We keep getting asked by schools, small museums and collectors for a tellurion: a table model of Sun, Earth and Moon that you turn by hand to show the year, the seasons, day and night, the Moon's phases and why eclipses are rare. I'd like one in the English instrument style of about 1800, with the works open to view. Plan on 100 a year. It has to come out of the shop at €450 or less, everything included.

It must fit a cupboard shelf, so 360 mm across and 200 mm high at most, and 1.5 kg at most so a teacher can carry it in one hand. Days on the calendar need at least 2 mm each, and the globe should be 30 mm or more. The Earth leans 23.5 degrees and must keep pointing the same way within a degree all year. The Moon makes 12.368 rounds a year as seen from the Sun line, on a path sloping 5 degrees; after a year turned forwards it may be a day out at most. Users must be able to set the Moon and the eclipse seasons with their fingers, and nothing may break if someone holds the Moon still. It should run on in either direction.

It lives indoors, sometimes on a sloping desk lid of up to 10 degrees, where it must not tip or lose its date. One finger should turn it with no more than 1.5 N. Children will shove the globe, so it has to take 10 N sideways at its middle while somebody holds the base. We're an ordinary instrument shop: lathes, mill, grinder, gear hobber, presses, brazing and a woodshop, with casting, moulding, plating, laser cutting, heat treatment and printing to be had nearby.

## Design

**What the year asks of the table**

Days of 2 mm need a scale radius of at least 365 × 2 / 2π = 116 mm. I put the day ticks at 139 mm, which gives 2.39 mm a day. A zodiac scale outside them makes the card 311 mm and the base 320 mm across.

Three load cases matter: the arm's own weight on a 10 degree desk, a held Moon while the arm is pushed, and 10 N on the globe.

**Four choices of layout**

| Question | Chosen | Alternative | Why it loses |
|---|---|---|---|
| Turning the year | push the arm by a peg | crank and bevel gears | more parts to pay for, and the arm could no longer be set directly |
| Keeping the Earth's direction | fixed Sun wheel, idler, equal Earth wheel | cord on equal pulleys | at 23 mm radius, 0.4 mm of creep is already 1 degree |
| Carrying the arm | two plates, 16.75 mm between centres | one 2 mm plate | 0.04 mm of play lets the Earth droop 0.04 / 2 × 93 = 1.9 mm; two plates allow 0.2 mm |
| The Moon's slope | upright stem sliding on a sloping ring | Moon arm on a tilted bearing | its drive would need a joint or bevel gears |

The ring sits on the Earth's arbor, which keeps its direction in the room. On the arm, the ring would give the same alignment with the Sun every month.

**One module, two ratios**

Sun and Earth wheels have 66 teeth, so the Earth's arbor turns back exactly once a year. At module 0.7 the wheel centres are 46.55 mm apart and the peg ends 148 mm from the middle. Module 0.8 would bring it to 162 mm, past the rim.

The Moon is driven from the idler by 88 teeth, a reversing pinion and 7 leaves. The reverser is needed because the idler turns in the arm's sense and a direct pinion would run backwards. With a 66-tooth idler the Moon would make 88/7 = 12.571 rounds, six days fast. A 67-tooth idler gives 66/67 × 88/7 = 12.384, half a day fast, and leaves the Earth's 1:1 untouched. A 99:8 pair would be closer still, but its wheel is 7 mm wider for a quarter of a day that nobody asked for.

**Friction that keeps the date**

The arm's moving parts weigh about 0.2 kg, centred some 65 mm out. On the sloping desk they pull round with 0.2 × 9.81 × 65 × sin 10° = 22 N mm. The weight alone gives only about half of that in friction, most of it in the two journals, so a bowed washer presses the lower plate onto a bronze thrust washer. Of 0.3 mm strip, flattened from 1.4 to 0.7 mm, it gives 48 × 200,000 × 0.0173 / 16³ × 0.7 = 28 N. At a friction of 0.2 the two faces hold 28 × 0.2 × (5.2 + 6) = 63 N mm, or about 0.5 N at the peg.

The Moon's collet is held by a 3 N spring and slips at 3 × 0.2 × (1.8 + 1.9) = 2.2 N mm. Through the train that is 27 N mm at the arm, so setting the Moon does not move the date, and a Moon held back on its orbit slips. The ring has a 10 N spring and slips at about 4.8 N mm, so it stays put while the Moon is set.

The stand must stay put too. On bare wooden feet it would slide at about 1.15 × 9.81 × 0.2 = 2.3 N, which leaves a dry arm little margin. On a 10 degree lid the slope alone takes 2.0 N of that, so a push could send the stand off the lid and onto a child's foot. Each leg therefore stands on a rubber pad, 10 mm across and 1.5 mm thick. At a friction of 0.5 the pads hold 1.15 × 9.81 × 0.5 × cos 10° = 5.6 N, against 2.0 N from the slope and 1.5 N from the finger.

**A thin arbor under a globe that gets shoved**

The Moon's pinion is cut on a tube that runs on the Earth's arbor. Seven leaves leave a root of 3.78 mm, so the tube is 3.76 mm and its bore 2.4 mm. Above the tube the arbor is 1.96 mm thick, 44.8 mm below the globe's centre: 10 × 44.8 / 0.74 = 606 MPa. Soft steel would bend, so the arbor is C45 hardened to 45 HRC, which yields at about 1,200 MPa.

The bracket sets the polar pin's foot 10 mm aside and leans it 23.5 degrees, which keeps the 35 mm globe over the arbor. The pin's 2.05 mm foot sees 10 × 25.1 / 0.85 = 295 MPa, under the roughly 340 MPa of normalised C45. The bracket's plain section sees 124 MPa, against 235 MPa for S235; at its 3.5 mm hole it counts on the soldered collet, a joint still to be worked out.

**Making a hundred**

| Pieces | Material | Process and what it asks |
|---|---|---|
| Base | mahogany, three boards | routed on both sides; mouldings a side cutter reaches |
| Legs; Earth and Moon | mahogany; beech | turned, grain along the axis |
| Calendar | card | laser-cut and engraved; ticks only |
| Plates | brass C260 | laser-cut; pivot holes reamed in a jig |
| Wheels | brass C260 | laser-cut with arms, round bores reamed, hobbed; flat, so the hob runs out |
| Pinions | brass C360 | turned, reamed, hobbed |
| Post, Sun, sleeve, peg, Moon guide, arch nut, ring and tilt collets | brass C360 | turned from bar |
| Reverser's stud | steel C10C | turned; ductile enough to rivet |
| Pillars, riveted collets | brass C260 | turned; ductile enough to rivet |
| Moon's collet, keeper, thrust washer | phosphor bronze | turned or laser-cut |
| Sun stem, idler arbor, spacer, pole cap | free-cutting steel | turned; the two long ones ground |
| Earth arbor, polar pin | C45 | ground; only the arbor hardened |
| Moon stem | O1 | hardened, round foot |
| Ring, crossbar, carrier, arch, age dial | brass C260 | laser-cut; carrier bent, then reamed |
| Tilt bracket, pointer | S235 | bent |
| Support wire | brass C260 | bent, thread rolled |
| Springs | spring steel | coiled; wave washer cut and rolled |

Cost settles the calendar: a 1 mm brass one would also add 0.65 kg and break the mass limit. It also settles one module, so one hob cuts every gear. The wooden base weighs about 0.6 kg; a 2 mm brass disc of that size would weigh 1.37 kg.

Bought parts are the M6 nut and washer, wood screws, set screws, dial screws, clock taper pins and self-adhesive rubber pads.

**Closing the clock frame**

1. Glue in the legs, stick on their pads, paste on the card, and fix the post with its nut and three screws.
2. Rivet the pillars into the lower plate; fit peg and pointer.
3. Stack thrust washer, lower plate, wave washer, Sun wheel and sleeve on the post. The Sun stem clamps wheel and sleeve.
4. Stand the Earth's arbor and the idler in the lower plate.
5. Build reverser, age dial, Moon pinion, carrier, spring and keeper on the upper plate. Slip the ring into the carrier's C, lower everything and drive the taper pins.
6. Screw on the Sun. Add ring spring, spacer, globe with its bracket, Moon, and lastly the arch on its wire.

**Verdicts and weak spots**

| Target | Verdict |
|---|---|
| 360 across, 200 high | met: 320 and 168 mm |
| 1.5 kg | met: 1.15 kg |
| 2 mm a day | met: 2.39 mm at the ticks' inner ends |
| Globe 30 mm | met: 35 mm |
| Lean 23.5°, direction within 1° | met: two meshes with 0.08 mm backlash give 0.16 / 23.1 rad = 0.4° of turn, which moves the axis 0.4 × sin 23.5° = 0.16°; bearing play tilts the arbor 0.12 / 16.75 rad = 0.41° and the arm 0.08 / 16.75 rad = 0.27°, 0.84° in all |
| Moon within a day a year | met forwards: half a day |
| Path sloping 5° | met: the stem rises and falls 28 × tan 5° = 2.45 mm |
| Set by finger; held Moon harmless | slips by calculation, but a Moon gripped fast also stops the arm, and a hard push then bends the Moon's carrier: not met. 10 N at the peg puts 10 × 148 / 93 = 16 N on a Moon ahead of the Earth or behind it, and far more on one near the Sun line, where arm and carrier work as a toggle. A thicker strip alone would pass that on to the Moon's stem and tube. Still to be worked out before release, and then tested, is a mount that lets the Moon give way sideways below 3 N and be set back; the model below has none |
| Runs on either way | met: no stops |
| No tipping at 10° | met: the support edge is 140 × cos 60° = 70 mm out; slope and arm shift the weight under 30 mm |
| Date held at 10° | 63 against 22 N mm, and still 31 if grease halves the friction to 0.1; to be tested with the grease |
| 1.5 N at the peg | estimated 0.6 N greased, 1.3 N dry; uphill on the lid adds 22 / 148 = 0.15 N, and 1.45 N dry is too close to call on an estimate. To be tested, with a softer wave washer if it runs over |
| 10 N on the globe | arbor, pin and plain bracket hold by calculation, the bracket's joint is open, and the polar pin's foot has only about 15% in hand after soldering; to be tested |
| €450 | not costed; card calendar, single hob and bought fasteners serve it. Shop hours and prices for 100 a year must be added up before release |
| Year, seasons, day and night, phases, rare eclipses | shown by pointer, leaning globe, arch, age dial and sloping ring; the Moon is plain black, and a lit half facing the Sun isn't in the model yet, nor are the dials' names and figures |

- Reversing the arm first takes up about half a day of Moon play.
- The 7-leaf pinion has a contact ratio of only about 1.2.
- The Earth's arbor runs in the Moon's tube, so two fits add up to 0.08 mm of play at the upper plate; with the lower pivot's 0.04 mm that makes about 0.27 mm at its top.
- A knock can bend the ring or the arch's wire. The Moon's carrier, a 3 × 1 mm strip, is weaker still: 3 N outward at the Moon gives 3 × 46 / 0.5 = 276 MPa. The Moon's new mount must cover this too; stouter sections for ring and wire remain open.

design.py (build123d, millimetres) builds the pieces and their assembly, and ends with product, the parts list, where each made piece names the folder of its shop programs. Its other words: bodies: what moves as one, the first standing still; joins: how the copies of a body hold; joints: a tree, each at 0 in the pose drawn; lifts_off: kept on by its weight, or free to be pulled out; flexible: thin and springy; couples: gears, screws, belts and cables; followers: pushed along until they touch; springs: their two ends; order: each copy with the way it comes from, and how far; show: about six seconds of the product at work; set: formed after fitting; tube: a soft hose that may be pinched shut; yearly: how many are made in a year; spec: the ratings, loads, sizes and flows of such a product. Part 1 of 2:

FILE: design.py
"""Hand-turned table tellurion: one turn of the arm is a year, the Earth's axis keeps its direction, the Moon circles it."""
from itertools import accumulate
from math import acos, atan, cos, degrees, pi, radians, sin, sqrt, tan
from build123d import *

# Fits and edges
RUN, TIGHT, GAP, END_PLAY = 0.04, 0.03, 0.05, 0.2  # running, pressed, soldered or glued, axial
EDGE, EASE, RELIEF = 0.2, 0.1, 2  # chamfer, clearance where nothing bears, thread relief in pitches
SEAT_TIGHT, SEAT_L = 0.02, 3  # a wheel's collet is pressed on a short seat, up to a shoulder, with 1 kN at most
PITCH = {1.6: 0.35, 2: 0.4, 2.5: 0.45, 3: 0.5, 4: 0.7, 6: 1}  # ISO metric coarse threads
SHEET, TICK_W, TICK_DEEP = 1, 0.15, 0.3

# Stand: the base is glued up from three boards
BASE_D, BASE_T, OVOLO, BEAD_H, BEAD_R, QUIRK_W, QUIRK_DEEP = 320, 14, 4, 3.9, 2.2, 0.6, 1.4
LEG_H, LEG_D, LEG_CIRCLE, LEG_ANGLE = 51, 19, 140, -48
TENON_D, TENON_L, MORTISE_DEEP = 10, 9.5, 10
FOOT_PAD_D, FOOT_PAD_T = 10, 1.5  # rubber, so that the stand does not slide on a sloping lid
DIAL_D, DIAL_T = 311, 0.5
MONTHS = (31, 28, 31, 30, 31, 30, 31, 31, 30, 31, 30, 31)
DAY_SCALE = [360 * day / sum(MONTHS) for day in range(sum(MONTHS))], 139, 144  # angles of the ticks, from and to radius
MONTH_SCALE = [360 * day / sum(MONTHS) for day in accumulate(MONTHS)], 115, 138
ZODIAC_SCALE = range(0, 360, 5), 148, 153
DIAL_TOP = LEG_H + BASE_T + DIAL_T

# Gears: equal Sun and Earth wheels keep the Earth's axis parallel; 66 : 67 and 88 : 7 give 12.38 months a year
MODULE, PRESSURE, BACKLASH = 0.7, 20, 0.04
YEAR_TEETH, MOON_TEETH = 66, 88
IDLER_TEETH, REVERSER_TEETH, PINION_TEETH = YEAR_TEETH + 1, 18, 7
MOON_SHIFT, PINION_SHIFT, PINION_D = 0.6, 0.45, 6.75  # profile shifts; the Moon pinion is topped to a land of a quarter module
TOPPING = 0.2  # off the diameter of the laser-cut wheel blanks, so that their tips clear the roots
YEAR_D, IDLER_D, MOON_WHEEL_D = (MODULE * (z + 2) - TOPPING for z in (YEAR_TEETH, IDLER_TEETH, MOON_TEETH + 2 * MOON_SHIFT))
REVERSER_D = MODULE * (REVERSER_TEETH + 2)
CENTRES = MODULE * (YEAR_TEETH + IDLER_TEETH) / 2
REVERSER_OFF = 9.02  # working centres of the shifted Moon pinion and the reversing pinion
WHEEL_T, PINION_T = 1.5, 6
WHEEL_BORE, SQUARE, SQUARE_R = 6, 6, 1.5
LIP_TURNED, LIP_SET = (WHEEL_BORE - EDGE, 0.55), (7, 0.35)  # a collet's lip before and after riveting: across, high
SUN_ARMS, YEAR_ARMS, MOON_ARMS = (4, 3.5, 16, 39.5), (4, 6.5, 16, 38.5), (5, 3, 14, 56)  # count, width, hub, inside of rim

# Heights over the dial
LOWER_Z, LOWER_T, PILLAR_H, UPPER_T = 6, 2, 15, 1.5
WAVE_GAP, THRUST_T = 0.7, 0.5
FLOOR_Z = LOWER_Z + LOWER_T
WHEEL_Z = FLOOR_Z + WAVE_GAP
WHEEL_TOP = WHEEL_Z + WHEEL_T
UPPER_Z = FLOOR_Z + PILLAR_H
UPPER_TOP = UPPER_Z + UPPER_T
PINION_Z = UPPER_Z - END_PLAY - PINION_T
MOON_WHEEL_Z, MOON_COLLET_Z, CARRIER_Z, RING_COLLET_Z, CROSSBAR_Z = 17.8, 24.7, 29.3, 31.2, 35
TILT_COLLET_Z, BRACKET_Z, SUN_Z, EARTH_Z = 45.5, 49, 71.5, 76

# Centre column
FLANGE_D, FLANGE_T, BOSS_D, SCREW_CIRCLE, SCREW_ANGLE = 25, 2, 12.5, 9.4, 60
SCREW_D, SCREW_L, SCREW_HOLE, PILOT_D, PILOT_DEEP = 2, 10, 2.2, 1.4, 9
POST_M, POST_TAIL, POST_THREAD_L, POST_HOLE, JOURNAL_D = 6, 23, 10, 6.2, 8
STEM_M, STEM_IN, STEM_TAPPED, STEM_DRILLED, SLOT_W, SLOT_DEEP = 4, 6, 7.2, 9.5, 0.8, 1.4
REGISTER_D, REGISTER_L, POST_MOUTH = 4.5, 3, 5  # centres the stem in the post's mouth, above its thread
NUT_AF, NUT_T, WASHER_D, WASHER_BORE, WASHER_T = 10, 5.2, 12, 6.4, 1.6
WAVE_D, WAVE_BORE, WAVE_T, WAVE_FREE = 16, 8.3, 0.3, 1.4
WAVE_R = (WAVE_D**2 / 4 + (WAVE_GAP - WAVE_T)**2) / (2 * (WAVE_GAP - WAVE_T))
SLEEVE_D, COLLAR_D, COLLAR_T, STEM_D, STEM_TOP_D = 7.3, 10.4, 2, 5.5, 4.8
SLEEVE_TOP, SQUARE_TOP = UPPER_Z - 0.5, WHEEL_TOP - 0.3  # clear of the upper plate and of the sleeve, at any sheet thickness
SUN_D, SUN_FLAT = 35, 6
SUN_SEAT = sqrt(SUN_D**2 - SUN_FLAT**2) / 2
STEM_L, STEM_PLAIN = SUN_Z - SUN_SEAT - SLEEVE_TOP, SLEEVE_TOP - SQUARE_TOP + REGISTER_L
STEM_SHANK, STEM_THREAD_L = SLEEVE_TOP - SQUARE_TOP + POST_MOUTH + STEM_IN, STEM_IN + 1

# Arm
PLATE_W, PLATE_CORNER, EAR_D, PILLAR_OUT = 18, 5, 10.4, 29.5
IDLER_X, EARTH_X = -CENTRES, -2 * CENTRES
PILLAR_XS, REVERSER_X = (PILLAR_OUT, EARTH_X - PILLAR_OUT), EARTH_X + REVERSER_OFF
PILLAR_D, PILLAR_END_D, STUD_D, STUD_L, PIN_D, PIN_L = 4.7, 7, 3, 4.8, 1.05, 8
PIN_TAPER, PIN_HOLE, PIN_DRAW = 1 / 20, 1.25, 0.15  # the hole begins below the upper plate's face, so that the pin draws on any sheet
PIN_H, PIN_SLOPE = PILLAR_H + UPPER_T - PIN_DRAW + PIN_HOLE / 2, degrees(atan(PIN_TAPER / 2))
TAIL_AF, TAIL_R, RIVET_D, RIVET_STOCK = 3, 0.5, 4.6, 0.6  # a pillar's square tail, its head, and the length that is upset and filed flush
IDLER_ARBOR_D, IDLER_PIVOT_D, IDLER_COLLET_D, PIVOT_Z, IDLER_TOP = 3.8, 2.5, 10, 4, 26.5
IDLER_BORE, IDLER_SHOULDER = 3.2, MOON_WHEEL_Z + WHEEL_T + LIP_SET[1] - FLOOR_Z
ARBOR_END_D, EARTH_PIPE_D, EARTH_FLARE_D = 2, 3.8, 7.4
ARBOR_D, ARBOR_COLLAR_D, ARBOR_COLLAR_T = 2.4, 2.9, 1
TUBE_D, TUBE_SEAT_D, TUBE_END_D, TUBE_TOP, KEEPER_D, KEEPER_T = 3.8, 3.4, 3.1, 30.8, 4.3, 1.6
AXLE_D, AXLE_END_D, AXLE_HEAD_D, AXLE_HEAD_T, AXLE_RIVET_D = 3, 2, 4.5, 0.6, 2.8  # stud of the reversing pinion
AGE_DIAL_D, AGE_SCREW_OFF, AGE_SCREW_ANGLE = 43, 5, 62  # the screws' tips lie beside the pinions
AGE_SCALE = [360 * day / 29.5 for day in range(30)], 17.5, 20.5  # new Moon is toward the Sun
AGE_BORE, AGE_M, AGE_HOLE, AGE_HEAD_D = 5.2, 1.6, 1.8, 3  # ISO 2009 screws
PEG_D, PEG_L, PEG_H, WIRE_OUT = 5, 23.5, 7.5, 9.6
PEG_M, PEG_IN, GRUB_M, GRUB_L, GRUB_BORE = 3, 4.5, 2.5, 6, 2.6
PEG_X = PILLAR_XS[1] - PILLAR_D / 2
WIRE_D, WIRE_BEND, WIRE_M, WIRE_THREAD_L = 2.2, 26, 2.5, 7
ARCH_T, ARCH_RISE, ARCH_W, ARCH_SPAN, ARCH_TIP, LUG_D, LUG_H = 1.2, 20, 3.2, 21.8, 0.8, 5.5, 24
ARCH_NUT_D, ARCH_NUT_T = 4.5, 2
WIRE_X, WIRE_Z = PEG_X - WIRE_OUT, FLOOR_Z + PEG_H - PEG_D / 2
WIRE_RISE, WIRE_REACH = EARTH_Z + LUG_H - WIRE_Z, EARTH_X - WIRE_X + ARCH_T / 2 + ARCH_NUT_T
POINTER_D, POINTER_TIP_D, POINTER_H, POINTER_M, POINTER_THREAD_L = 1.8, 1, 6, 2, 4.7
POINTER_RUNS, POINTER_BENDS, POINTER_BEND_R, POINTER_TAPER_L = (6.5, 13, 87), (11, -6), 18, 40

# Earth and Moon
EARTH_D, TILT, MOON_D, ORBIT_R, ORBIT_TILT = 35, 23.5, 6, 28, 5
BRACKET_W, BRACKET_T, BRACKET_FLAT, BRACKET_BEND, POLE_D = 5.5, 1.5, 4.2, 1.5, 2.3
ARBOR_TOP = BRACKET_Z + BRACKET_T
TILT_SPIGOT, POLE_FOOT_D, POLE_SEAT_D, POLE_COLLAR_D, POLE_COLLAR_T = 3.5, 2.1, 2, 3, 1
LOCK_M, LOCK_L, LOCK_Z = 1.6, 2, -1.15  # set screw in the back of the tilt collet
EARTH_BORE, EARTH_RECESS = 2.3, 4
POLE_SPRING = 3.2, 0.3, 4, 6, 3.5  # outside, wire, active coils, free and fitted length; presses the globe on its collar with 2 N
MOON_SPRING = 4.2, 0.35, 2, 4, 1.9  # 3 N on the Moon's collet, which slips at 2 N mm
RING_SPRING = 3.1, 0.45, 2, 3.3, 2.4  # 10 N on the ring's collet, which slips at twice the Moon's torque
BRACKET_SLOPE = (EARTH_Z - ARBOR_TOP) * sin(radians(TILT)) - BRACKET_FLAT * cos(radians(TILT))
POLE_L = (EARTH_Z - ARBOR_TOP) * cos(radians(TILT)) + BRACKET_FLAT * sin(radians(TILT))
POLE_FLAT = sqrt(EARTH_D**2 - POLE_COLLAR_D**2) / 2
CAP_D, CAP_T = 3.5, 1.2
SPRING_Z = POLE_FLAT - CAP_T - POLE_SPRING[-1]
RING_D, RING_BORE, RING_SCALE = 64, 52, (range(0, 360, 10), 29.5, 31.2)
HUB_D, BAR_W, PAD_L, PAD_D = 11.5, 3, 9, 62
RING_PIPE_D, RING_FLARE_D, MOON_PIPE_D, MOON_FLARE_D = 3, 7, 4.4, 8
RING_SPIGOT, MOON_SPIGOT, GUIDE_SPIGOT, RING_RECESS, MOON_RECESS, CUP_WALL = 5, 6, 2.8, 3.3, 4.4, 0.5
SPACER_D = 2.7  # a little thicker than the bare arbor, to leave a wall
SPACER_Z, SPACER_FOOT_T = 35.6, 0.6
MOON_SPRING_Z, RING_SPRING_Z = TUBE_TOP - KEEPER_T - MOON_SPRING[-1], SPACER_Z - RING_SPRING[-1]
CARRIER_R, CARRIER_H, CARRIER_BENDS, EYE_D = 35, 18, (5, 1.5), 6.5
GUIDE_D, GUIDE_FOOT_D, GUIDE_H, GUIDE_BORE, MOON_STEM_D = 2.8, 4.8, 8.5, 1.6, 1.5
TRACK_Z = CROSSBAR_Z + (2 * SHEET + MOON_STEM_D / 2) / cos(radians(ORBIT_TILT))  # centre of the stem's foot at a node
MOON_LIFT = ORBIT_R * tan(radians(ORBIT_TILT))

# Pose: directions from +x, and teeth by which the wheels are turned
POLE_FOOT_WAY, MOON_WAY, RING_HIGH_WAY, CROSSBAR_WAY = 136, 78, 130, 80
SUN_TURN, IDLER_TURN, EARTH_TURN = 3 * 360 / YEAR_TEETH, 13.5 * 360 / IDLER_TEETH, 13.5 * 360 / YEAR_TEETH
NEW_YEAR = round(POLE_FOOT_WAY + 180 - DAY_SCALE[0][172])  # the pointer reads 21 June when the north pole leans toward the Sun
MOON_TURN = 19.5 * 360 / MOON_TEETH
MOON_RISE = MOON_LIFT * cos(radians(MOON_WAY - RING_HIGH_WAY))
UP = (Align.CENTER, Align.CENTER, Align.MIN)


def half_section(*corners):
    """Outline to revolve, as (radius, height); a third number is the radius of the arc that leads there, + if hollow."""
    with BuildSketch(Plane.XZ) as outline:
        with BuildLine():
            for a, b in zip(corners, corners[1:] + corners[:1]):
                RadiusArc(a[:2], b[:2], b[2]) if len(b) > 2 else Line(a[:2], b[:2])
        make_face()
    return outline.sketch


def shank(d, z0, z1, mode=Mode.ADD):
    """A round length on the piece's axis."""
    with Locations((0, 0, min(z0, z1))):
        Cylinder(d / 2, abs(z1 - z0), align=UP, mode=mode)


def core(m):
    """Tap drill of a metric thread, to the nearest stock size."""
    return round((m - PITCH[m]) * 20) / 20


def neck(m):
    """Radius of the relief behind a metric thread."""
    return round(m - 1.4 * PITCH[m], 1) / 2


def tapped(m, thread, drilled):
    """Blind tapped hole that goes down from the origin, with the drill's point."""
    point = core(m) / 2 / tan(radians(59))
    with BuildPart(mode=Mode.PRIVATE) as hole:
        revolve(half_section((0, -drilled - point), (core(m) / 2, -drilled), (core(m) / 2, -thread), (m / 2, -thread), (m / 2, 0), (0, 0)), Axis.Z)
    return hole.part


def engrave(z, angles, r0, r1):
    """Radial ticks in the face at height z."""
    with Locations(*[Location((0, 0, z), angle) * Pos((r0 + r1) / 2, 0) for angle in angles]):
        Box(r1 - r0, TICK_W, 2 * TICK_DEEP, mode=Mode.SUBTRACT)


def teeth(count, outside, shift=0):
    """Involute gear outline with a tooth on +x."""
    pitch_r = MODULE * count / 2
    base_r, root_r = pitch_r * cos(radians(PRESSURE)), pitch_r - MODULE * (1.25 - shift)
    thick = MODULE * (pi / 2 + 2 * shift * tan(radians(PRESSURE))) - BACKLASH

    def involute(r):
        angle = acos(min(1, base_r / r))
        return tan(angle) - angle

    def flank(r, side):
        return Vector(r, 0).rotate(Axis.Z, side * degrees(thick / 2 / pitch_r + involute(pitch_r) - involute(r)))

    start, tip = max(base_r, root_r), outside / 2
    with BuildLine() as tooth:
        for side in (-1, 1):
            ThreePointArc(*[flank(r, side) for r in (start, (start + tip) / 2, tip)])
            if root_r < start:
                Line(flank(root_r, side), flank(start, side))
        RadiusArc(flank(tip, -1), flank(tip, 1), -tip)
        RadiusArc(flank(root_r, 1), flank(root_r, -1).rotate(Axis.Z, 360 / count), -root_r)
    with BuildSketch() as outline:
        make_face([edge.rotate(Axis.Z, 360 * n / count) for n in range(count) for edge in tooth.edges()])
    return outline.sketch


def windows(arms, width, hub_d, rim_d):
    """The openings between the arms of a wheel."""
    with BuildSketch() as openings:
        Circle(rim_d / 2)
        Circle(hub_d / 2, mode=Mode.SUBTRACT)
        with PolarLocations(rim_d / 4, arms):
            Rectangle(rim_d / 2 + 2, width, mode=Mode.SUBTRACT)
        fillet(openings.vertices(), 0.8)
    return openings.sketch


def make_base():
    r, groove = BASE_D / 2, BASE_D / 2 - QUIRK_DEEP
    reed = BEAD_H + QUIRK_W
    lip = BASE_T - OVOLO - 2 * reed
    with BuildPart() as base:
        revolve(half_section((POST_HOLE / 2, 0), (groove, 0), (groove, BEAD_H, -BEAD_R), (groove, reed), (groove, reed + BEAD_H, -BEAD_R),
                             (groove, 2 * reed), (r - lip, 2 * reed), (r, BASE_T - OVOLO, -lip), (r - OVOLO, BASE_T, -OVOLO), (POST_HOLE / 2, BASE_T)), Axis.Z)
        with PolarLocations(LEG_CIRCLE, 3, LEG_ANGLE):
            Cylinder(TENON_D / 2, MORTISE_DEEP, align=UP, mode=Mode.SUBTRACT)
        with Locations((0, 0, BASE_T)), PolarLocations(SCREW_CIRCLE, 3, SCREW_ANGLE + SUN_TURN):
            Hole(PILOT_D / 2, PILOT_DEEP)
    return base.part


def make_leg():
    r, tenon, top = LEG_D / 2, TENON_D / 2 - GAP, LEG_H + TENON_L
    foot = [(0, FOOT_PAD_T), (5.4, FOOT_PAD_T), (5.9, FOOT_PAD_T + 0.5), (6.4, 8.7), (7, 9.2), (7, 11.2, -1.2), (7, 13.2, -1.2)]
    baluster = [(r, 29), (8.4, 32.8, -6), (8.4, 35.4, -1.6), (8.6, 40.2, -3.6), (8.4, 43.4, 2.6), (8.4, 45.6, -1.3), (r, 46.6), (r, LEG_H)]
    with BuildPart() as leg:
        revolve(half_section(*foot, *baluster, (tenon, LEG_H), (tenon, top - 0.8), (tenon - 0.8, top), (0, top)), Axis.Z)
    return leg.part


def make_calendar_dial():
    """New Year lies on +x. The card is laid with its grain along the boards', so that both swell the same way."""
    with BuildPart() as dial:
        with BuildSketch():
            Circle(DIAL_D / 2)
            Circle(POST_HOLE / 2, mode=Mode.SUBTRACT)
            with PolarLocations(SCREW_CIRCLE, 3, SCREW_ANGLE + SUN_TURN - NEW_YEAR):
                Circle(SCREW_HOLE / 2, mode=Mode.SUBTRACT)
        extrude(amount=DIAL_T)
        for ticks in (DAY_SCALE, MONTH_SCALE, ZODIAC_SCALE):
            engrave(DIAL_T, *ticks)
    return dial.part


def make_post():
    """Its tail passes through the base; the arm turns on its journal, and its square holds the Sun wheel still."""
    m, boss_top, journal = POST_M / 2, LOWER_Z - THRUST_T, (JOURNAL_D - RUN) / 2
    with BuildPart() as post:
        revolve(half_section((0, -POST_TAIL), (neck(POST_M), -POST_TAIL), (m, -POST_TAIL + m - neck(POST_M)), (m, 0), (FLANGE_D / 2, 0),
                             (FLANGE_D / 2, FLANGE_T - 2 * EDGE), (FLANGE_D / 2 - 2 * EDGE, FLANGE_T), (BOSS_D / 2, FLANGE_T), (BOSS_D / 2, boss_top),
                             (journal, boss_top), (journal, WHEEL_Z), (0, WHEEL_Z)), Axis.Z)
        with BuildSketch(Plane.XY.offset(WHEEL_Z)):
            RectangleRounded(SQUARE - RUN, SQUARE - RUN, SQUARE_R)
        extrude(amount=SQUARE_TOP - WHEEL_Z)
        with Locations((0, 0, SQUARE_TOP)):
            add(tapped(STEM_M, POST_MOUTH + STEM_TAPPED, POST_MOUTH + STEM_DRILLED), mode=Mode.SUBTRACT)
            Hole(REGISTER_D / 2, POST_MOUTH)
        with Locations((0, 0, FLANGE_T)), PolarLocations(SCREW_CIRCLE, 3, SCREW_ANGLE):
            CounterSinkHole(SCREW_HOLE / 2, SCREW_D + GAP, FLANGE_T, 90)
    return post.part


def make_washer(outside, bore, thick):
    with BuildPart() as washer:
        shank(outside, 0, thick)
        Hole(bore / 2)
    return washer.part


def make_thrust_washer():  # carries the arm, and the push of the wave washer that keeps the date
    return make_washer(BOSS_D, JOURNAL_D + END_PLAY, THRUST_T)


def make_wave_washer():
    """A clockmaker's bowed friction spring. Its tips stand on the Sun wheel, and its smooth, greased belly rubs on the lower plate."""
    with BuildPart() as washer:
        with BuildSketch(Plane.XZ), Locations((0, WAVE_R + WAVE_T)):
            Circle(WAVE_R + WAVE_T)
            Circle(WAVE_R, mode=Mode.SUBTRACT)
        extrude(amount=WAVE_D, both=True)
        shank(WAVE_D, -WAVE_FREE, WAVE_FREE, Mode.INTERSECT)
        Hole(WAVE_BORE / 2)
    return washer.part


def make_sleeve():
    h, bore = SLEEVE_TOP - WHEEL_TOP, (REGISTER_D + EASE) / 2
    with BuildPart() as sleeve:
        revolve(half_section((bore, 0), (COLLAR_D / 2, 0), (COLLAR_D / 2, COLLAR_T - 2 * EDGE), (COLLAR_D / 2 - 2 * EDGE, COLLAR_T),
                             (SLEEVE_D / 2, COLLAR_T), (SLEEVE_D / 2 - EDGE, h), (bore, h)), Axis.Z)
    return sleeve.part


def make_sun_stem():
    """Tightened by the slot in its top, its lower shoulder clamps sleeve and Sun wheel to the post; the upper plate turns just above it."""
    m, root, journal, top = STEM_M / 2, neck(STEM_M), (STEM_D - RUN) / 2, STEM_L + STEM_IN
    relief, register = STEM_L + RELIEF * PITCH[STEM_M], (REGISTER_D - RUN) / 2
    shank_end = [(0, -STEM_SHANK), (root, -STEM_SHANK), (m, -STEM_SHANK + m - root), (m, -STEM_PLAIN), (register, -STEM_PLAIN), (register, 0)]
    with BuildPart() as stem:
        revolve(half_section(*shank_end, (journal, 0), (journal, 2 * UPPER_T), (STEM_TOP_D / 2, STEM_L),
                             (root, STEM_L), (root, relief), (m, relief), (m, top - m + root), (root, top), (0, top)), Axis.Z)
        with Locations((0, 0, top)):
            Box(SLOT_W, STEM_D, 2 * SLOT_DEEP, mode=Mode.SUBTRACT)
    return stem.part

def make_sun():
    """One turned ball, screwed finger-tight on the stem."""
    with BuildPart() as sun:
        revolve(half_section((0, -SUN_SEAT), (SUN_FLAT / 2, -SUN_SEAT), (0, SUN_D / 2, -SUN_D / 2)), Axis.Z)
        with Locations(Location((0, 0, -SUN_SEAT), (180, 0, 0))):
            add(tapped(STEM_M, STEM_TAPPED, STEM_DRILLED), mode=Mode.SUBTRACT)
    return sun.part


def plate_outline():
    with BuildSketch() as outline:
        with Locations((IDLER_X, 0)):
            RectangleRounded(PILLAR_XS[0] - PILLAR_XS[1], PLATE_W, PLATE_CORNER)
        with Locations(*[(x, 0) for x in PILLAR_XS]):
            Circle(EAR_D / 2)
    return outline.sketch


LOWER_HOLES = {0: JOURNAL_D, IDLER_X: IDLER_PIVOT_D, EARTH_X: ARBOR_END_D}

UPPER_HOLES = {0: STEM_D, IDLER_X: IDLER_PIVOT_D, EARTH_X: TUBE_D, PILLAR_XS[0]: STUD_D, PILLAR_XS[1]: STUD_D}
AGE_SCREWS = PolarLocations(AGE_SCREW_OFF, 2, AGE_SCREW_ANGLE).locations


def make_lower_plate():
    with BuildPart() as plate:
        extrude(plate_outline(), LOWER_T)
        for x, d in LOWER_HOLES.items():
            with Locations((x, 0)):
                Hole(d / 2)
        with Locations(*[Location((x, 0, 0), (180, 0, 0)) for x in PILLAR_XS]):
            CounterSinkHole(TAIL_AF / 2, RIVET_D / 2, counter_sink_angle=90)
        with BuildSketch(), Locations(*[(x, 0) for x in PILLAR_XS]):
            RectangleRounded(TAIL_AF, TAIL_AF, TAIL_R)
        extrude(amount=LOWER_T, mode=Mode.SUBTRACT)
    return plate.part


def make_upper_plate():
    with BuildPart() as plate:
        extrude(plate_outline(), UPPER_T)
        for x, d in UPPER_HOLES.items():
            with Locations((x, 0)):
                Hole(d / 2)
        with Locations((REVERSER_X, 0, UPPER_T)):
            CounterSinkHole(AXLE_END_D / 2, AXLE_RIVET_D / 2, counter_sink_angle=90)
        with Locations((EARTH_X, 0)), Locations(*AGE_SCREWS):
            Hole(AGE_M / 2)
    return plate.part


def make_pillar(thread, height, riveted=True):
    """Its square tail is riveted into the lower plate, and keeps the peg or the pointer in its tapped cross hole in line with the arm."""
    stud, end, waist, top = (STUD_D - RUN) / 2, PILLAR_END_D / 2, PILLAR_D / 2, PILLAR_H + STUD_L
    with BuildPart() as pillar:
        revolve(half_section((0, 0), (end, 0), (end, 0.5), (2.7, 2, -4), (waist, 3.3), (waist, PILLAR_H - 3.3), (2.7, PILLAR_H - 2),
                             (end, PILLAR_H - 0.5, -4), (end, PILLAR_H), (stud, PILLAR_H), (stud, top - EDGE), (stud - EDGE, top), (0, top)), Axis.Z)
        with BuildSketch():
            RectangleRounded(TAIL_AF - RUN, TAIL_AF - RUN, TAIL_R)
        extrude(amount=-LOWER_T if riveted else -LOWER_T - RIVET_STOCK)
        if riveted:
            with Locations((0, 0, -LOWER_T)):
                Cone(RIVET_D / 2, TAIL_AF / 4, RIVET_D / 2 - TAIL_AF / 4, align=UP)
        with Locations(Location((0, 0, height), (0, 90, 0))):
            Hole(thread / 2)
        with Locations(Location((0, 0, PIN_H), (90, 0, 0))):
            Hole(PIN_HOLE / 2)
    return pillar.part


def make_peg_pillar(riveted=True):
    return make_pillar(PEG_M, PEG_H, riveted)


def make_pointer_pillar(riveted=True):
    return make_pillar(POINTER_M, POINTER_H, riveted)


def make_sun_wheel():
    with BuildPart() as wheel:
        with BuildSketch():
            add(teeth(YEAR_TEETH, YEAR_D))
            add(windows(*SUN_ARMS), mode=Mode.SUBTRACT)
            RectangleRounded(SQUARE, SQUARE, SQUARE_R, mode=Mode.SUBTRACT)
        extrude(amount=WHEEL_T)
    return wheel.part


def make_wheel(count, outside, arms, shift=0):
    with BuildPart() as wheel:
        with BuildSketch():
            add(teeth(count, outside, shift))
            add(windows(*arms), mode=Mode.SUBTRACT)
        extrude(amount=WHEEL_T)
        Hole(WHEEL_BORE / 2)
    return wheel.part


def make_year_wheel():
    """On the Earth's arbor."""
    return make_wheel(YEAR_TEETH, YEAR_D, YEAR_ARMS)


def make_idler_wheel():
    return make_wheel(IDLER_TEETH, IDLER_D, YEAR_ARMS)


def make_moon_wheel():
    return make_wheel(MOON_TEETH, MOON_WHEEL_D, MOON_ARMS, MOON_SHIFT)


def make_idler_arbor():
    """It slides into its collet up to the seat, and is pressed home on its shoulder."""
    with BuildPart() as arbor:
        shank(IDLER_PIVOT_D - RUN, PIVOT_Z - FLOOR_Z, IDLER_TOP - FLOOR_Z)
        chamfer(arbor.edges().filter_by(GeomType.CIRCLE), EDGE)
        shank(IDLER_BORE - RUN, 0, IDLER_SHOULDER)
        shank(IDLER_BORE + SEAT_TIGHT, IDLER_SHOULDER - SEAT_L, IDLER_SHOULDER)
        shank(IDLER_ARBOR_D, IDLER_SHOULDER, PILLAR_H - END_PLAY)
    return arbor.part


def make_idler_collet(riveted=True):
    """The idler sits below and the Moon wheel above, each on a knurled seat whose lip is riveted over it."""
    body, (lip_d, lip_h) = MOON_WHEEL_Z - WHEEL_TOP, LIP_SET if riveted else LIP_TURNED
    with BuildPart() as collet:
        shank(IDLER_COLLET_D, 0, body)
        shank(WHEEL_BORE + TIGHT, -WHEEL_T, body + WHEEL_T)
        shank(lip_d, -WHEEL_T - lip_h, -WHEEL_T)
        shank(lip_d, body + WHEEL_T, body + WHEEL_T + lip_h)
        Hole(IDLER_BORE / 2)
    return collet.part


def make_earth_arbor():
    """Hardened and tempered. Pivot, collar, seat of the collet, journal of the Moon's tube, and the shoulder that the ring stands on."""
    with BuildPart() as arbor:
        shank(ARBOR_END_D - RUN, PIVOT_Z - FLOOR_Z, ARBOR_TOP - FLOOR_Z)
        chamfer(arbor.edges().filter_by(GeomType.CIRCLE), EDGE)
        shank(ARBOR_COLLAR_D, 0, ARBOR_COLLAR_T)
        shank(ARBOR_D + SEAT_TIGHT, 0, ARBOR_COLLAR_T + SEAT_L)
        shank(ARBOR_D - RUN, 0, RING_COLLET_Z - FLOOR_Z)
    return arbor.part


def make_earth_collet(riveted=True):
    """Pressed down on the arbor's collar. The Earth wheel is riveted on its knurled seat, and the Moon pinion rests on its top."""
    seat, top = (WHEEL_BORE + TIGHT) / 2, PINION_Z - WHEEL_TOP
    pipe, (lip_d, lip_h) = EARTH_PIPE_D / 2, LIP_SET if riveted else LIP_TURNED
    with BuildPart() as collet:
        revolve(half_section((0, -WHEEL_T), (seat, -WHEEL_T), (seat, 0), (EARTH_FLARE_D / 2, 0), (EARTH_FLARE_D / 2, 0.5),
                             (pipe, 3, 2.8), (pipe, top - 1.2), (pipe - EDGE, top - 0.8), (pipe - EDGE, top), (0, top)), Axis.Z)
        shank(lip_d, -WHEEL_T - lip_h, -WHEEL_T)
        Hole(ARBOR_D / 2)
        shank(ARBOR_COLLAR_D + EASE, -WHEEL_T - lip_h, FLOOR_Z + ARBOR_COLLAR_T - WHEEL_TOP, Mode.SUBTRACT)
    return collet.part


def make_moon_pinion():
    """Cut on the tube that carries the Moon. The bore is eased under the keeper, which would close it on the arbor."""
    top = TUBE_TOP - PINION_Z
    with BuildPart() as pinion:
        extrude(teeth(PINION_TEETH, PINION_D, PINION_SHIFT), PINION_T)
        shank(TUBE_D - RUN, 0, MOON_COLLET_Z - PINION_Z)
        shank(TUBE_SEAT_D - RUN, 0, top - KEEPER_T)
        shank(TUBE_END_D + TIGHT, 0, top)
        chamfer(pinion.edges().group_by(Axis.Z)[-1], EDGE / 2)
        Hole(ARBOR_D / 2)
        shank(ARBOR_D + EASE, top - KEEPER_T - END_PLAY, top, Mode.SUBTRACT)
    return pinion.part


def make_reversing_pinion():
    with BuildPart() as pinion:
        extrude(teeth(REVERSER_TEETH, REVERSER_D), PINION_T)
        Hole(AXLE_D / 2)
    return pinion.part


def make_pinion_stud(riveted=True):
    """Pressed into the upper plate from below, up to its shoulder, and riveted flush."""
    head, end, rivet = PINION_Z - UPPER_Z, (AXLE_END_D + TIGHT) / 2, AXLE_RIVET_D / 2
    with BuildPart() as stud:
        shank(AXLE_HEAD_D, head - AXLE_HEAD_T, head)
        shank(AXLE_D - RUN, head, 0)
        shank(2 * end, 0, UPPER_T if riveted else UPPER_T + EDGE)
        if riveted:
            with Locations((0, 0, UPPER_T - rivet + end)):
                Cone(end, rivet, rivet - end, align=UP)
    return stud.part


def make_age_dial():
    with BuildPart() as dial:
        shank(AGE_DIAL_D, 0, SHEET)
        Hole(AGE_BORE / 2)
        with Locations((0, 0, SHEET)), Locations(*AGE_SCREWS):
            CounterSinkHole(AGE_HOLE / 2, AGE_HEAD_D / 2, counter_sink_angle=90)
        engrave(SHEET, *AGE_SCALE)
    return dial.part


def make_moon_collet():
    """The spring in its recess holds it on the tube's shoulder: the Moon can be set without moving the arm, and slips if it is blocked."""
    bore, pipe, spigot, foot = TUBE_SEAT_D / 2, MOON_PIPE_D / 2, (MOON_SPIGOT - GAP) / 2, MOON_COLLET_Z - CARRIER_Z
    floor, cup = MOON_SPRING_Z - CARRIER_Z, MOON_RECESS / 2 + CUP_WALL
    with BuildPart() as collet:
        revolve(half_section((bore, foot), (pipe, foot), (pipe, floor - 0.6), (cup, floor - 0.1), (MOON_FLARE_D / 2, -0.3, 4), (MOON_FLARE_D / 2, 0),
                             (spigot, 0), (spigot, SHEET), (bore, SHEET)), Axis.Z)
        shank(MOON_RECESS, floor, SHEET, Mode.SUBTRACT)
    return collet.part


def make_coil(outside, wire, coils, free, fitted):
    return make_washer(outside, outside - 2 * wire, fitted)


def make_moon_spring():
    return make_coil(*MOON_SPRING)


def make_keeper():  # pressed on the end of the tube, up to a step, it seats the Moon's spring
    return make_washer(KEEPER_D, TUBE_END_D, KEEPER_T)


def make_moon_carrier():
    """A strip that reaches under the ring, round its edge and back over it."""
    low, high = CARRIER_BENDS
    with BuildPart() as carrier:
        with BuildSketch(Plane.XZ):
            Rectangle(CARRIER_R, CARRIER_H, align=Align.MIN)
            with Locations((0, SHEET)):
                Rectangle(CARRIER_R - SHEET, CARRIER_H - 2 * SHEET, align=Align.MIN, mode=Mode.SUBTRACT)
            with Locations((0, SHEET)):
                Rectangle(ORBIT_R, CARRIER_H, align=Align.MIN, mode=Mode.SUBTRACT)
        extrude(amount=BAR_W / 2, both=True)
        for r, z in ((low, SHEET), (low + SHEET, 0), (high, CARRIER_H - SHEET), (high + SHEET, CARRIER_H)):
            fillet(carrier.edges().filter_by(Axis.Y).filter_by_position(Axis.Z, z - GAP, z + GAP).sort_by(Axis.X)[-1], r)
        shank(HUB_D, 0, SHEET)
        Hole(MOON_SPIGOT / 2)
        with Locations((ORBIT_R, 0, CARRIER_H - SHEET)):
            Cylinder(EYE_D / 2, SHEET, align=UP)
            Cylinder(GUIDE_SPIGOT / 2, SHEET, align=UP, mode=Mode.SUBTRACT)
    return carrier.part


def make_moon_guide():
    bore, spigot = GUIDE_BORE / 2, (GUIDE_SPIGOT - GAP) / 2
    with BuildPart() as guide:
        revolve(half_section((bore, -SHEET), (spigot, -SHEET), (spigot, 0), (GUIDE_FOOT_D / 2, 0), (GUIDE_FOOT_D / 2, 0.5),
                             (GUIDE_D / 2, 1.8, 2), (GUIDE_D / 2, GUIDE_H), (bore, GUIDE_H)), Axis.Z)
    return guide.part


def make_moon_stem():
    """Its round foot rides on the ring; its top is at the Moon's centre."""
    r, top = MOON_STEM_D / 2, EARTH_Z - TRACK_Z
    with BuildPart() as stem:
        revolve(half_section((0, -r), (r, 0, -r), (r, top), (0, top)), Axis.Z)
    return stem.part


def make_moon():
    with BuildPart() as moon:
        Sphere(MOON_D / 2)
        shank(MOON_STEM_D + GAP, -MOON_D, 0, Mode.SUBTRACT)
    return moon.part


def make_ring_collet():
    """The spring in its recess holds it on the arbor's shoulder, so that the nodes can be set; its seat slopes with the Moon's orbit."""
    pipe, flare, foot, floor = RING_PIPE_D / 2, RING_FLARE_D / 2, RING_COLLET_Z - CROSSBAR_Z, RING_SPRING_Z - CROSSBAR_Z
    seat, cup = Plane.XY.rotated((0, -ORBIT_TILT, 0)), RING_RECESS / 2 + CUP_WALL
    with BuildPart() as collet:
        revolve(half_section((0, foot), (pipe, foot), (pipe, floor - 0.5), (cup, floor - 0.1), (flare, -0.5, 3), (flare, SHEET), (0, SHEET)), Axis.Z)
        split(bisect_by=seat, keep=Keep.BOTTOM)
        with BuildSketch(seat):
            Circle((RING_SPIGOT - GAP) / 2)
        extrude(amount=SHEET)
        Hole(ARBOR_END_D / 2)
        shank(RING_RECESS, floor, 2 * SHEET, Mode.SUBTRACT)
    return collet.part


def make_ring_spring():
    return make_coil(*RING_SPRING)


def make_spacer():
    """A dark steel pipe on the arbor, under the tilt collet. Its foot seats the ring's spring and steadies the ring's collet."""
    with BuildPart() as spacer:
        shank(RING_RECESS - RUN, 0, SPACER_FOOT_T)
        shank(SPACER_D, 0, TILT_COLLET_Z - SPACER_Z)
        Hole(ARBOR_END_D / 2)
    return spacer.part


def make_crossbar():
    with BuildPart() as bar:
        with BuildSketch():
            Circle(PAD_D / 2)
            Circle(RING_BORE / 2, mode=Mode.SUBTRACT)
            Rectangle(RING_D, PAD_L, mode=Mode.INTERSECT)
            Rectangle(2 * ORBIT_R, BAR_W)
            Circle(HUB_D / 2)
        extrude(amount=SHEET)
        Hole(RING_SPIGOT / 2)
    return bar.part


def make_orbit_ring():
    with BuildPart() as ring:
        shank(RING_D, 0, SHEET)
        Hole(RING_BORE / 2)
        engrave(SHEET, *RING_SCALE)
        with BuildSketch(Plane.XY.offset(SHEET)):
            for r in sorted(RING_SCALE[1:], reverse=True):
                Circle(r + TICK_W / 2)
                Circle(r - TICK_W / 2, mode=Mode.SUBTRACT)
        extrude(amount=-TICK_DEEP, mode=Mode.SUBTRACT)
    return ring.part


def make_tilt_collet():
    """Slides on until it is flush with the arbor's end; its set screw locks the Earth's axis once that is set to the calendar."""
    bore, spigot, foot = ARBOR_END_D / 2, (TILT_SPIGOT - GAP) / 2, TILT_COLLET_Z - BRACKET_Z
    with BuildPart() as collet:
        revolve(half_section((bore, foot), (1.6, foot), (1.7, -2.5), (2.3, -2.4), (2.5, -1.1), (BRACKET_W / 2, -0.9), (BRACKET_W / 2, 0),
                             (spigot, 0), (spigot, BRACKET_T), (bore, BRACKET_T)), Axis.Z)
        with Locations(Location((0, 0, LOCK_Z), (0, 90, 0))):
            shank(LOCK_M, 0, BRACKET_W, Mode.SUBTRACT)
    return collet.part


def make_tilt_bracket():
    """Sets the foot of the polar pin aside, so that the globe's centre stays over the arbor."""
    lead = BRACKET_BEND * tan(radians(TILT / 2))
    bend = Axis((BRACKET_FLAT - lead, 0, BRACKET_T + BRACKET_BEND), (0, -1, 0))
    with BuildPart() as bracket:
        with BuildSketch():
            Circle(BRACKET_W / 2)
            Rectangle(BRACKET_FLAT - lead, BRACKET_W, align=(Align.MIN, Align.CENTER))
            Circle(TILT_SPIGOT / 2, mode=Mode.SUBTRACT)
        extrude(amount=BRACKET_T)
        revolve(bracket.faces().sort_by(Axis.X)[-1], bend, TILT)
        with BuildSketch(Plane(Location((BRACKET_FLAT, 0, BRACKET_T), (0, -TILT, 0)) * Pos(BRACKET_SLOPE, 0))):
            Circle(BRACKET_W / 2)
            Rectangle(BRACKET_SLOPE - lead, BRACKET_W, align=(Align.MAX, Align.CENTER))
            Circle(POLE_FOOT_D / 2, mode=Mode.SUBTRACT)
        extrude(amount=-BRACKET_T)
    return bracket.part


def make_polar_pin():
    """Round the globe's centre. The globe turns on it, and bears on its collar."""
    with BuildPart() as pin:
        shank(POLE_FOOT_D - GAP, -POLE_L - BRACKET_T, -POLE_L)
        shank(POLE_D, -POLE_L, -POLE_FLAT)
        shank(POLE_COLLAR_D, -POLE_FLAT - POLE_COLLAR_T, -POLE_FLAT)
        shank(POLE_SEAT_D + TIGHT, -POLE_FLAT, POLE_FLAT)
        chamfer(pin.edges().group_by(Axis.Z)[-1], EDGE)
    return pin.part


def make_earth():
    with BuildPart() as earth:
        revolve(half_section((0, -POLE_FLAT), (POLE_COLLAR_D / 2, -POLE_FLAT), (EARTH_D / 2, 0, -EARTH_D / 2),
                             (POLE_COLLAR_D / 2, POLE_FLAT, -EARTH_D / 2), (0, POLE_FLAT)), Axis.Z)
        Hole(EARTH_BORE / 2)
        shank(EARTH_RECESS, SPRING_Z, POLE_FLAT, Mode.SUBTRACT)
    return earth.part


def make_pole_spring():  # its friction keeps the globe where a finger leaves it
    return make_coil(*POLE_SPRING)


def make_pole_cap():
    """Pressed on the end of the polar pin, flush in the north pole: it seats the spring and keeps the globe on."""
    return make_washer(CAP_D, POLE_SEAT_D, CAP_T)


def make_peg():
    """The handle of the arm, screwed home and soldered before the wire's hole is drilled upright; a set screw in its end clamps the wire."""
    r, m, root, relief = PEG_D / 2, PEG_M / 2, neck(PEG_M), -RELIEF * PITCH[PEG_M]
    with BuildPart() as peg:
        revolve(half_section((0, -PEG_IN), (root, -PEG_IN), (m, -PEG_IN + m - root), (m, relief), (root, relief), (root, 0), (r, 0),
                             (r, PEG_L - 0.8), (r - 0.8, PEG_L, -0.8), (0, PEG_L)), Axis.Z)
        with Locations((0, 0, PEG_L)):
            add(tapped(GRUB_M, PEG_L - WIRE_OUT, PEG_L - WIRE_OUT + WIRE_D), mode=Mode.SUBTRACT)
        shank(GRUB_BORE, WIRE_OUT + WIRE_D / 2 + GRUB_L, PEG_L, Mode.SUBTRACT)
        with Locations(Location((0, 0, WIRE_OUT), (0, 90, 0))):
            Hole((WIRE_D + GAP) / 2)
    return peg.part


def make_support_wire():
    with BuildPart() as wire:
        with BuildLine(Plane.XZ):
            FilletPolyline((0, 0), (0, WIRE_RISE), (WIRE_REACH, WIRE_RISE), radius=WIRE_BEND)
        with BuildSketch():
            Circle(WIRE_D / 2)
        sweep()
        with BuildSketch(Plane.YZ.offset(WIRE_REACH)), Locations((0, WIRE_RISE)):
            Circle(WIRE_M / 2)
        extrude(amount=-WIRE_THREAD_L)
    return wire.part

def make_arch():
    """Parts day from night. It screws on the support wire, and the knurled nut is jammed against it."""
    with BuildPart() as arch:
        with BuildSketch():
            with BuildLine():
                inner = ThreePointArc((-ARCH_SPAN, 0), (0, ARCH_RISE), (ARCH_SPAN, 0))
                outer = ThreePointArc((-ARCH_SPAN - ARCH_TIP, 0), (0, ARCH_RISE + ARCH_W), (ARCH_SPAN + ARCH_TIP, 0))
                Line(inner @ 0, outer @ 0)
                Line(inner @ 1, outer @ 1)
            make_face()
            with Locations((0, LUG_H)):
                Circle(LUG_D / 2)
                Circle(WIRE_M / 2, mode=Mode.SUBTRACT)
        extrude(amount=ARCH_T)
    return arch.part


def make_arch_nut():
    with BuildPart() as nut:
        shank(ARCH_NUT_D, 0, ARCH_NUT_T)
        chamfer(nut.edges().group_by(Axis.Z)[-1], 2 * EDGE)
        Hole(WIRE_M / 2)
    return nut.part

def pointer_path():
    with BuildLine(Plane.XZ) as path:
        run = Line((0, 0), (POINTER_RUNS[0], 0))
        for angle, length in zip(POINTER_BENDS, POINTER_RUNS[1:]):
            bend = JernArc(run @ 1, run % 1, POINTER_BEND_R, -angle)
            run = Line(bend @ 1, bend @ 1 + (bend % 1) * length)
    return path.wire()


def make_pointer():
    path = pointer_path()
    with BuildPart() as pointer:
        with BuildSketch(Plane.YZ):
            Circle(POINTER_D / 2)
        sweep(path=path)
        with BuildSketch(Plane.YZ):
            Circle(POINTER_M / 2)
        extrude(amount=POINTER_THREAD_L)
        with Locations(Plane(path @ 1, z_dir=-(path % 1))):
            add(taper(), mode=Mode.SUBTRACT)
    return pointer.part


def taper():
    """What is ground off the pointer's tip."""
    with BuildPart(mode=Mode.PRIVATE) as waste:
        shank(2 * POINTER_D, 0, POINTER_TAPER_L)
        Cone(POINTER_TIP_D / 2, POINTER_D / 2, POINTER_TAPER_L, align=UP, mode=Mode.SUBTRACT)
    return waste.part


def make_foot_pad():
    with BuildPart() as pad:
        shank(FOOT_PAD_D, 0, FOOT_PAD_T)
    return pad.part


def make_nut():
    with BuildPart() as nut:
        with BuildSketch():
            RegularPolygon(NUT_AF / 2, 6, major_radius=False)
        extrude(amount=NUT_T)
        Hole(POST_M / 2)
    return nut.part


def make_slotted_screw(d, head_d, length, point):
    with BuildPart() as screw:
        revolve(half_section((0, -length), (d / 10, -length), (d / 2, point - length), (d / 2, (d - head_d) / 2), (head_d / 2, 0), (0, 0)), Axis.Z)
        Box(head_d, d / 4, d / 2, mode=Mode.SUBTRACT)
    return screw.part


def make_set_screw(m, length):
    with BuildPart() as screw:
        shank(m, -length, 0)
        chamfer(screw.edges().sort_by(Axis.Z)[0], m / 8)
        with BuildSketch():
            RegularPolygon(m / 4, 6, major_radius=False)
        extrude(amount=-m / 2, mode=Mode.SUBTRACT)
    return screw.part


def make_taper_pin():
    """A clock pin: pushed in until it wedges the upper plate down on the pillar's shoulder, then cut to length."""
    with BuildPart() as pin:
        Cone((PIN_D - PIN_TAPER * PIN_L / 2) / 2, (PIN_D + PIN_TAPER * PIN_L / 2) / 2, PIN_L)
    return pin.part


if __name__ == "__main__":
    def at(x, z, turn=0):
        """A place on the arm's centre line, z over the dial."""
        return Location((x, 0, DIAL_TOP + z), (0, 0, turn))

    bracket_at = at(EARTH_X, BRACKET_Z, POLE_FOOT_WAY)
    globe_at = at(EARTH_X, EARTH_Z, POLE_FOOT_WAY) * Rot(0, -TILT, 0)
    carrier_at = at(EARTH_X, CARRIER_Z, MOON_WAY)
    orbit_at = at(EARTH_X, CROSSBAR_Z, RING_HIGH_WAY) * Rot(0, -ORBIT_TILT, 0) * Rot(0, 0, CROSSBAR_WAY - RING_HIGH_WAY)
    moon_at = at(EARTH_X, MOON_RISE, MOON_WAY) * Pos(ORBIT_R, 0)
    peg_at = at(PEG_X, FLOOR_Z + PEG_H) * Rot(0, -90, 0)
    arch_at = at(EARTH_X - ARCH_T / 2, EARTH_Z) * Plane.YZ.location
    leg, foot_pad, cross_pin = make_leg(), make_foot_pad(), make_taper_pin()
    flange_screw = make_slotted_screw(SCREW_D, 2 * SCREW_D, SCREW_L, 1.2 * SCREW_D)
    dial_screw = make_slotted_screw(AGE_M, AGE_HEAD_D, SHEET + UPPER_T, EDGE / 2)
    assembly = Compound(children=[
        Pos(0, 0, LEG_H) * make_base(),  # Base-1
        *[place * leg for place in PolarLocations(LEG_CIRCLE, 3, LEG_ANGLE)],  # Leg
        *[place * foot_pad for place in PolarLocations(LEG_CIRCLE, 3, LEG_ANGLE)],  # Foot pad
        at(0, -DIAL_T, NEW_YEAR) * make_calendar_dial(),  # Calendar dial-1
        at(0, 0, SUN_TURN) * make_post(),  # Post-1
        Pos(0, 0, LEG_H - WASHER_T) * make_washer(WASHER_D, WASHER_BORE, WASHER_T),  # Washer-1
        Pos(0, 0, LEG_H - WASHER_T - NUT_T) * make_nut(),  # Nut-1
        *[at(0, FLANGE_T - GAP, SUN_TURN) * place * flange_screw for place in PolarLocations(SCREW_CIRCLE, 3, SCREW_ANGLE)],  # Flange screw
        at(0, LOWER_Z - THRUST_T) * make_thrust_washer(),  # Thrust washer-1
        at(0, FLOOR_Z) * make_wave_washer(),  # Wave washer-1
        at(0, WHEEL_Z, SUN_TURN) * make_sun_wheel(),  # Sun wheel-1
        at(0, WHEEL_TOP) * make_sleeve(),  # Sleeve-1
        at(0, SLEEVE_TOP) * make_sun_stem(),  # Sun stem-1
        at(0, SUN_Z) * make_sun(),  # Sun-1
        at(0, LOWER_Z) * make_lower_plate(),  # Lower plate-1
        at(0, UPPER_Z) * make_upper_plate(),  # Upper plate-1
        at(PILLAR_XS[0], FLOOR_Z) * make_pointer_pillar(),  # Pointer pillar-1
        at(PILLAR_XS[1], FLOOR_Z) * make_peg_pillar(),  # Peg pillar-1
        *[at(x, UPPER_TOP + PIN_D / 2) * Rot(90 - PIN_SLOPE, 0, 0) * cross_pin for x in PILLAR_XS],  # Cross pin
        at(PILLAR_XS[0] - PILLAR_D / 2, FLOOR_Z + POINTER_H) * make_pointer(),  # Pointer-1
        peg_at * make_peg(),  # Peg-1
        peg_at * Pos(0, 0, WIRE_OUT + WIRE_D / 2 + GRUB_L) * make_set_screw(GRUB_M, GRUB_L),  # Set screw-1
        at(WIRE_X, WIRE_Z) * make_support_wire(),  # Support wire-1
        arch_at * make_arch(),  # Arch-1
        arch_at * Pos(0, LUG_H, ARCH_T) * make_arch_nut(),  # Arch nut-1
        at(IDLER_X, FLOOR_Z) * make_idler_arbor(),  # Idler arbor-1
        at(IDLER_X, WHEEL_TOP) * make_idler_collet(),  # Idler collet-1
        at(IDLER_X, WHEEL_Z, IDLER_TURN) * make_idler_wheel(),  # Idler wheel-1
        at(IDLER_X, MOON_WHEEL_Z, MOON_TURN) * make_moon_wheel(),  # Moon wheel-1
        at(EARTH_X, FLOOR_Z) * make_earth_arbor(),  # Earth arbor-1
        at(EARTH_X, WHEEL_TOP) * make_earth_collet(),  # Earth collet-1
        at(EARTH_X, WHEEL_Z, EARTH_TURN) * make_year_wheel(),  # Year wheel-1
        at(REVERSER_X, PINION_Z) * make_reversing_pinion(),  # Reversing pinion-1
        at(REVERSER_X, UPPER_Z) * make_pinion_stud(),  # Pinion stud-1
        at(EARTH_X, PINION_Z, 180) * make_moon_pinion(),  # Moon pinion-1
        at(EARTH_X, UPPER_TOP) * make_age_dial(),  # Age dial-1
        *[at(EARTH_X, UPPER_TOP + SHEET) * place * dial_screw for place in AGE_SCREWS],  # Dial screw
        carrier_at * make_moon_collet(),  # Moon collet-1
        carrier_at * make_moon_carrier(),  # Moon carrier-1
        carrier_at * Pos(ORBIT_R, 0, CARRIER_H) * make_moon_guide(),  # Moon guide-1
        at(EARTH_X, MOON_SPRING_Z) * make_moon_spring(),  # Moon spring-1
        at(EARTH_X, TUBE_TOP - KEEPER_T) * make_keeper(),  # Keeper-1
        moon_at * Pos(0, 0, TRACK_Z) * make_moon_stem(),  # Moon stem-1
        moon_at * Pos(0, 0, EARTH_Z) * make_moon(),  # Moon-1
        at(EARTH_X, CROSSBAR_Z, RING_HIGH_WAY) * make_ring_collet(),  # Ring collet-1
        orbit_at * make_crossbar(),  # Crossbar-1
        orbit_at * Pos(0, 0, SHEET) * make_orbit_ring(),  # Orbit ring-1
        at(EARTH_X, RING_SPRING_Z) * make_ring_spring(),  # Ring spring-1
        at(EARTH_X, SPACER_Z) * make_spacer(),  # Spacer-1
        bracket_at * make_tilt_collet(),  # Tilt collet-1
        bracket_at * Location(((ARBOR_END_D - RUN) / 2 + LOCK_L, 0, LOCK_Z), (0, 90, 0)) * make_set_screw(LOCK_M, LOCK_L),  # Collet screw-1
        bracket_at * make_tilt_bracket(),  # Tilt bracket-1
        globe_at * make_polar_pin(),  # Polar pin-1
        globe_at * make_earth(),  # Earth-1
        globe_at * Pos(0, 0, SPRING_Z) * make_pole_spring(),  # Pole spring-1
        globe_at * Pos(0, 0, POLE_FLAT - CAP_T) * make_pole_cap(),  # Pole cap-1
    ])

FREE_CUTTING, DUCTILE, STEEL, ROD = "brass C360", "brass C260", "free-cutting steel 11SMnPb30", "steel C45"
X, Z, BELOW = [1, 0, 0], [0, 0, 1], [0, 0, -1]
POLE = list(Vector(0, 0, 1).rotate(Axis.Y, -TILT).rotate(Axis.Z, POLE_FOOT_WAY))
ORBIT = list(Vector(0, 0, 1).rotate(Axis.Y, -ORBIT_TILT).rotate(Axis.Z, RING_HIGH_WAY))
MOONWARD = Vector(1, 0, 0).rotate(Axis.Z, MOON_WAY)
BRACKETWARD, PINWARD = list(Vector(1, 0, 0).rotate(Axis.Z, POLE_FOOT_WAY)), list(Vector(0, -1, 0).rotate(Axis.X, -PIN_SLOPE))
MOON_AT = list(MOONWARD * ORBIT_R + Vector(EARTH_X, 0, DIAL_TOP + CARRIER_Z + CARRIER_H))


def on_pole(height):
    return list(Vector(EARTH_X, 0, DIAL_TOP + EARTH_Z) + Vector(POLE) * height)


def on_arbor(z):
    return [EARTH_X, 0, DIAL_TOP + z]


def thread(male, d, start, end):
    return {"male": male, "d": d, "pitch": PITCH[d], "from": start, "to": end}


def made(names, material, finish="brass", *threads):
    return {name: {"folder": name.lower().replace(" ", "_"), "material": material, "finish": finish} | ({"threads": list(threads)} if threads else {})
            for name in names.split(", ")}


def hinge(name, on, moves, x, **more):
    return {"name": name, "type": "hinge", "on": on, "moves": moves, "at": [x, 0, DIAL_TOP + UPPER_Z], "axis": Z} | more


def put(copy, way=Z, travel=20):
    return {"put": copy.split(", "), "from": way, "travel": travel}


def group(name, first, *steps):
    return {"group": name, "steps": [{"put": [first]}, *steps]}


def back(way):
    return [-v for v in way]


product = {
    "name": "Table tellurion",
    "yearly": 100,
    "pieces": {
        **made("Base", "mahogany", "mahogany"), **made("Calendar dial", "card", "#c9dca4 card"), **made("Moon", "beech", "black paint"),
        **made("Leg", "mahogany", "walnut"),  # the finish is a dark stain under varnish
        **made("Earth", "beech", "#b4b660 paint"),
        **made("Sleeve, Moon pinion, Reversing pinion, Moon guide, Ring collet", FREE_CUTTING),
        **made("Moon collet, Keeper", "phosphor bronze", "bronze"), **made("Pole spring, Moon spring, Ring spring", "spring steel", "steel"),
        "Wave washer": made("Wave washer", "spring steel", "steel")["Wave washer"] | {"flexible": True},
        **made("Lower plate, Upper plate, Sun wheel, Idler wheel, Year wheel, Moon wheel, Moon carrier, Crossbar, Orbit ring", DUCTILE),
        **made("Age dial", DUCTILE, "silver"), **made("Thrust washer", "phosphor bronze", "bronze"),
        **made("Idler arbor, Pole cap, Spacer", STEEL, "blackened steel"), **made("Earth arbor, Polar pin", ROD, "blackened steel"),
        **made("Tilt bracket", "mild steel S235", "blackened steel"), **made("Moon stem", "tool steel O1", "blackened steel"),
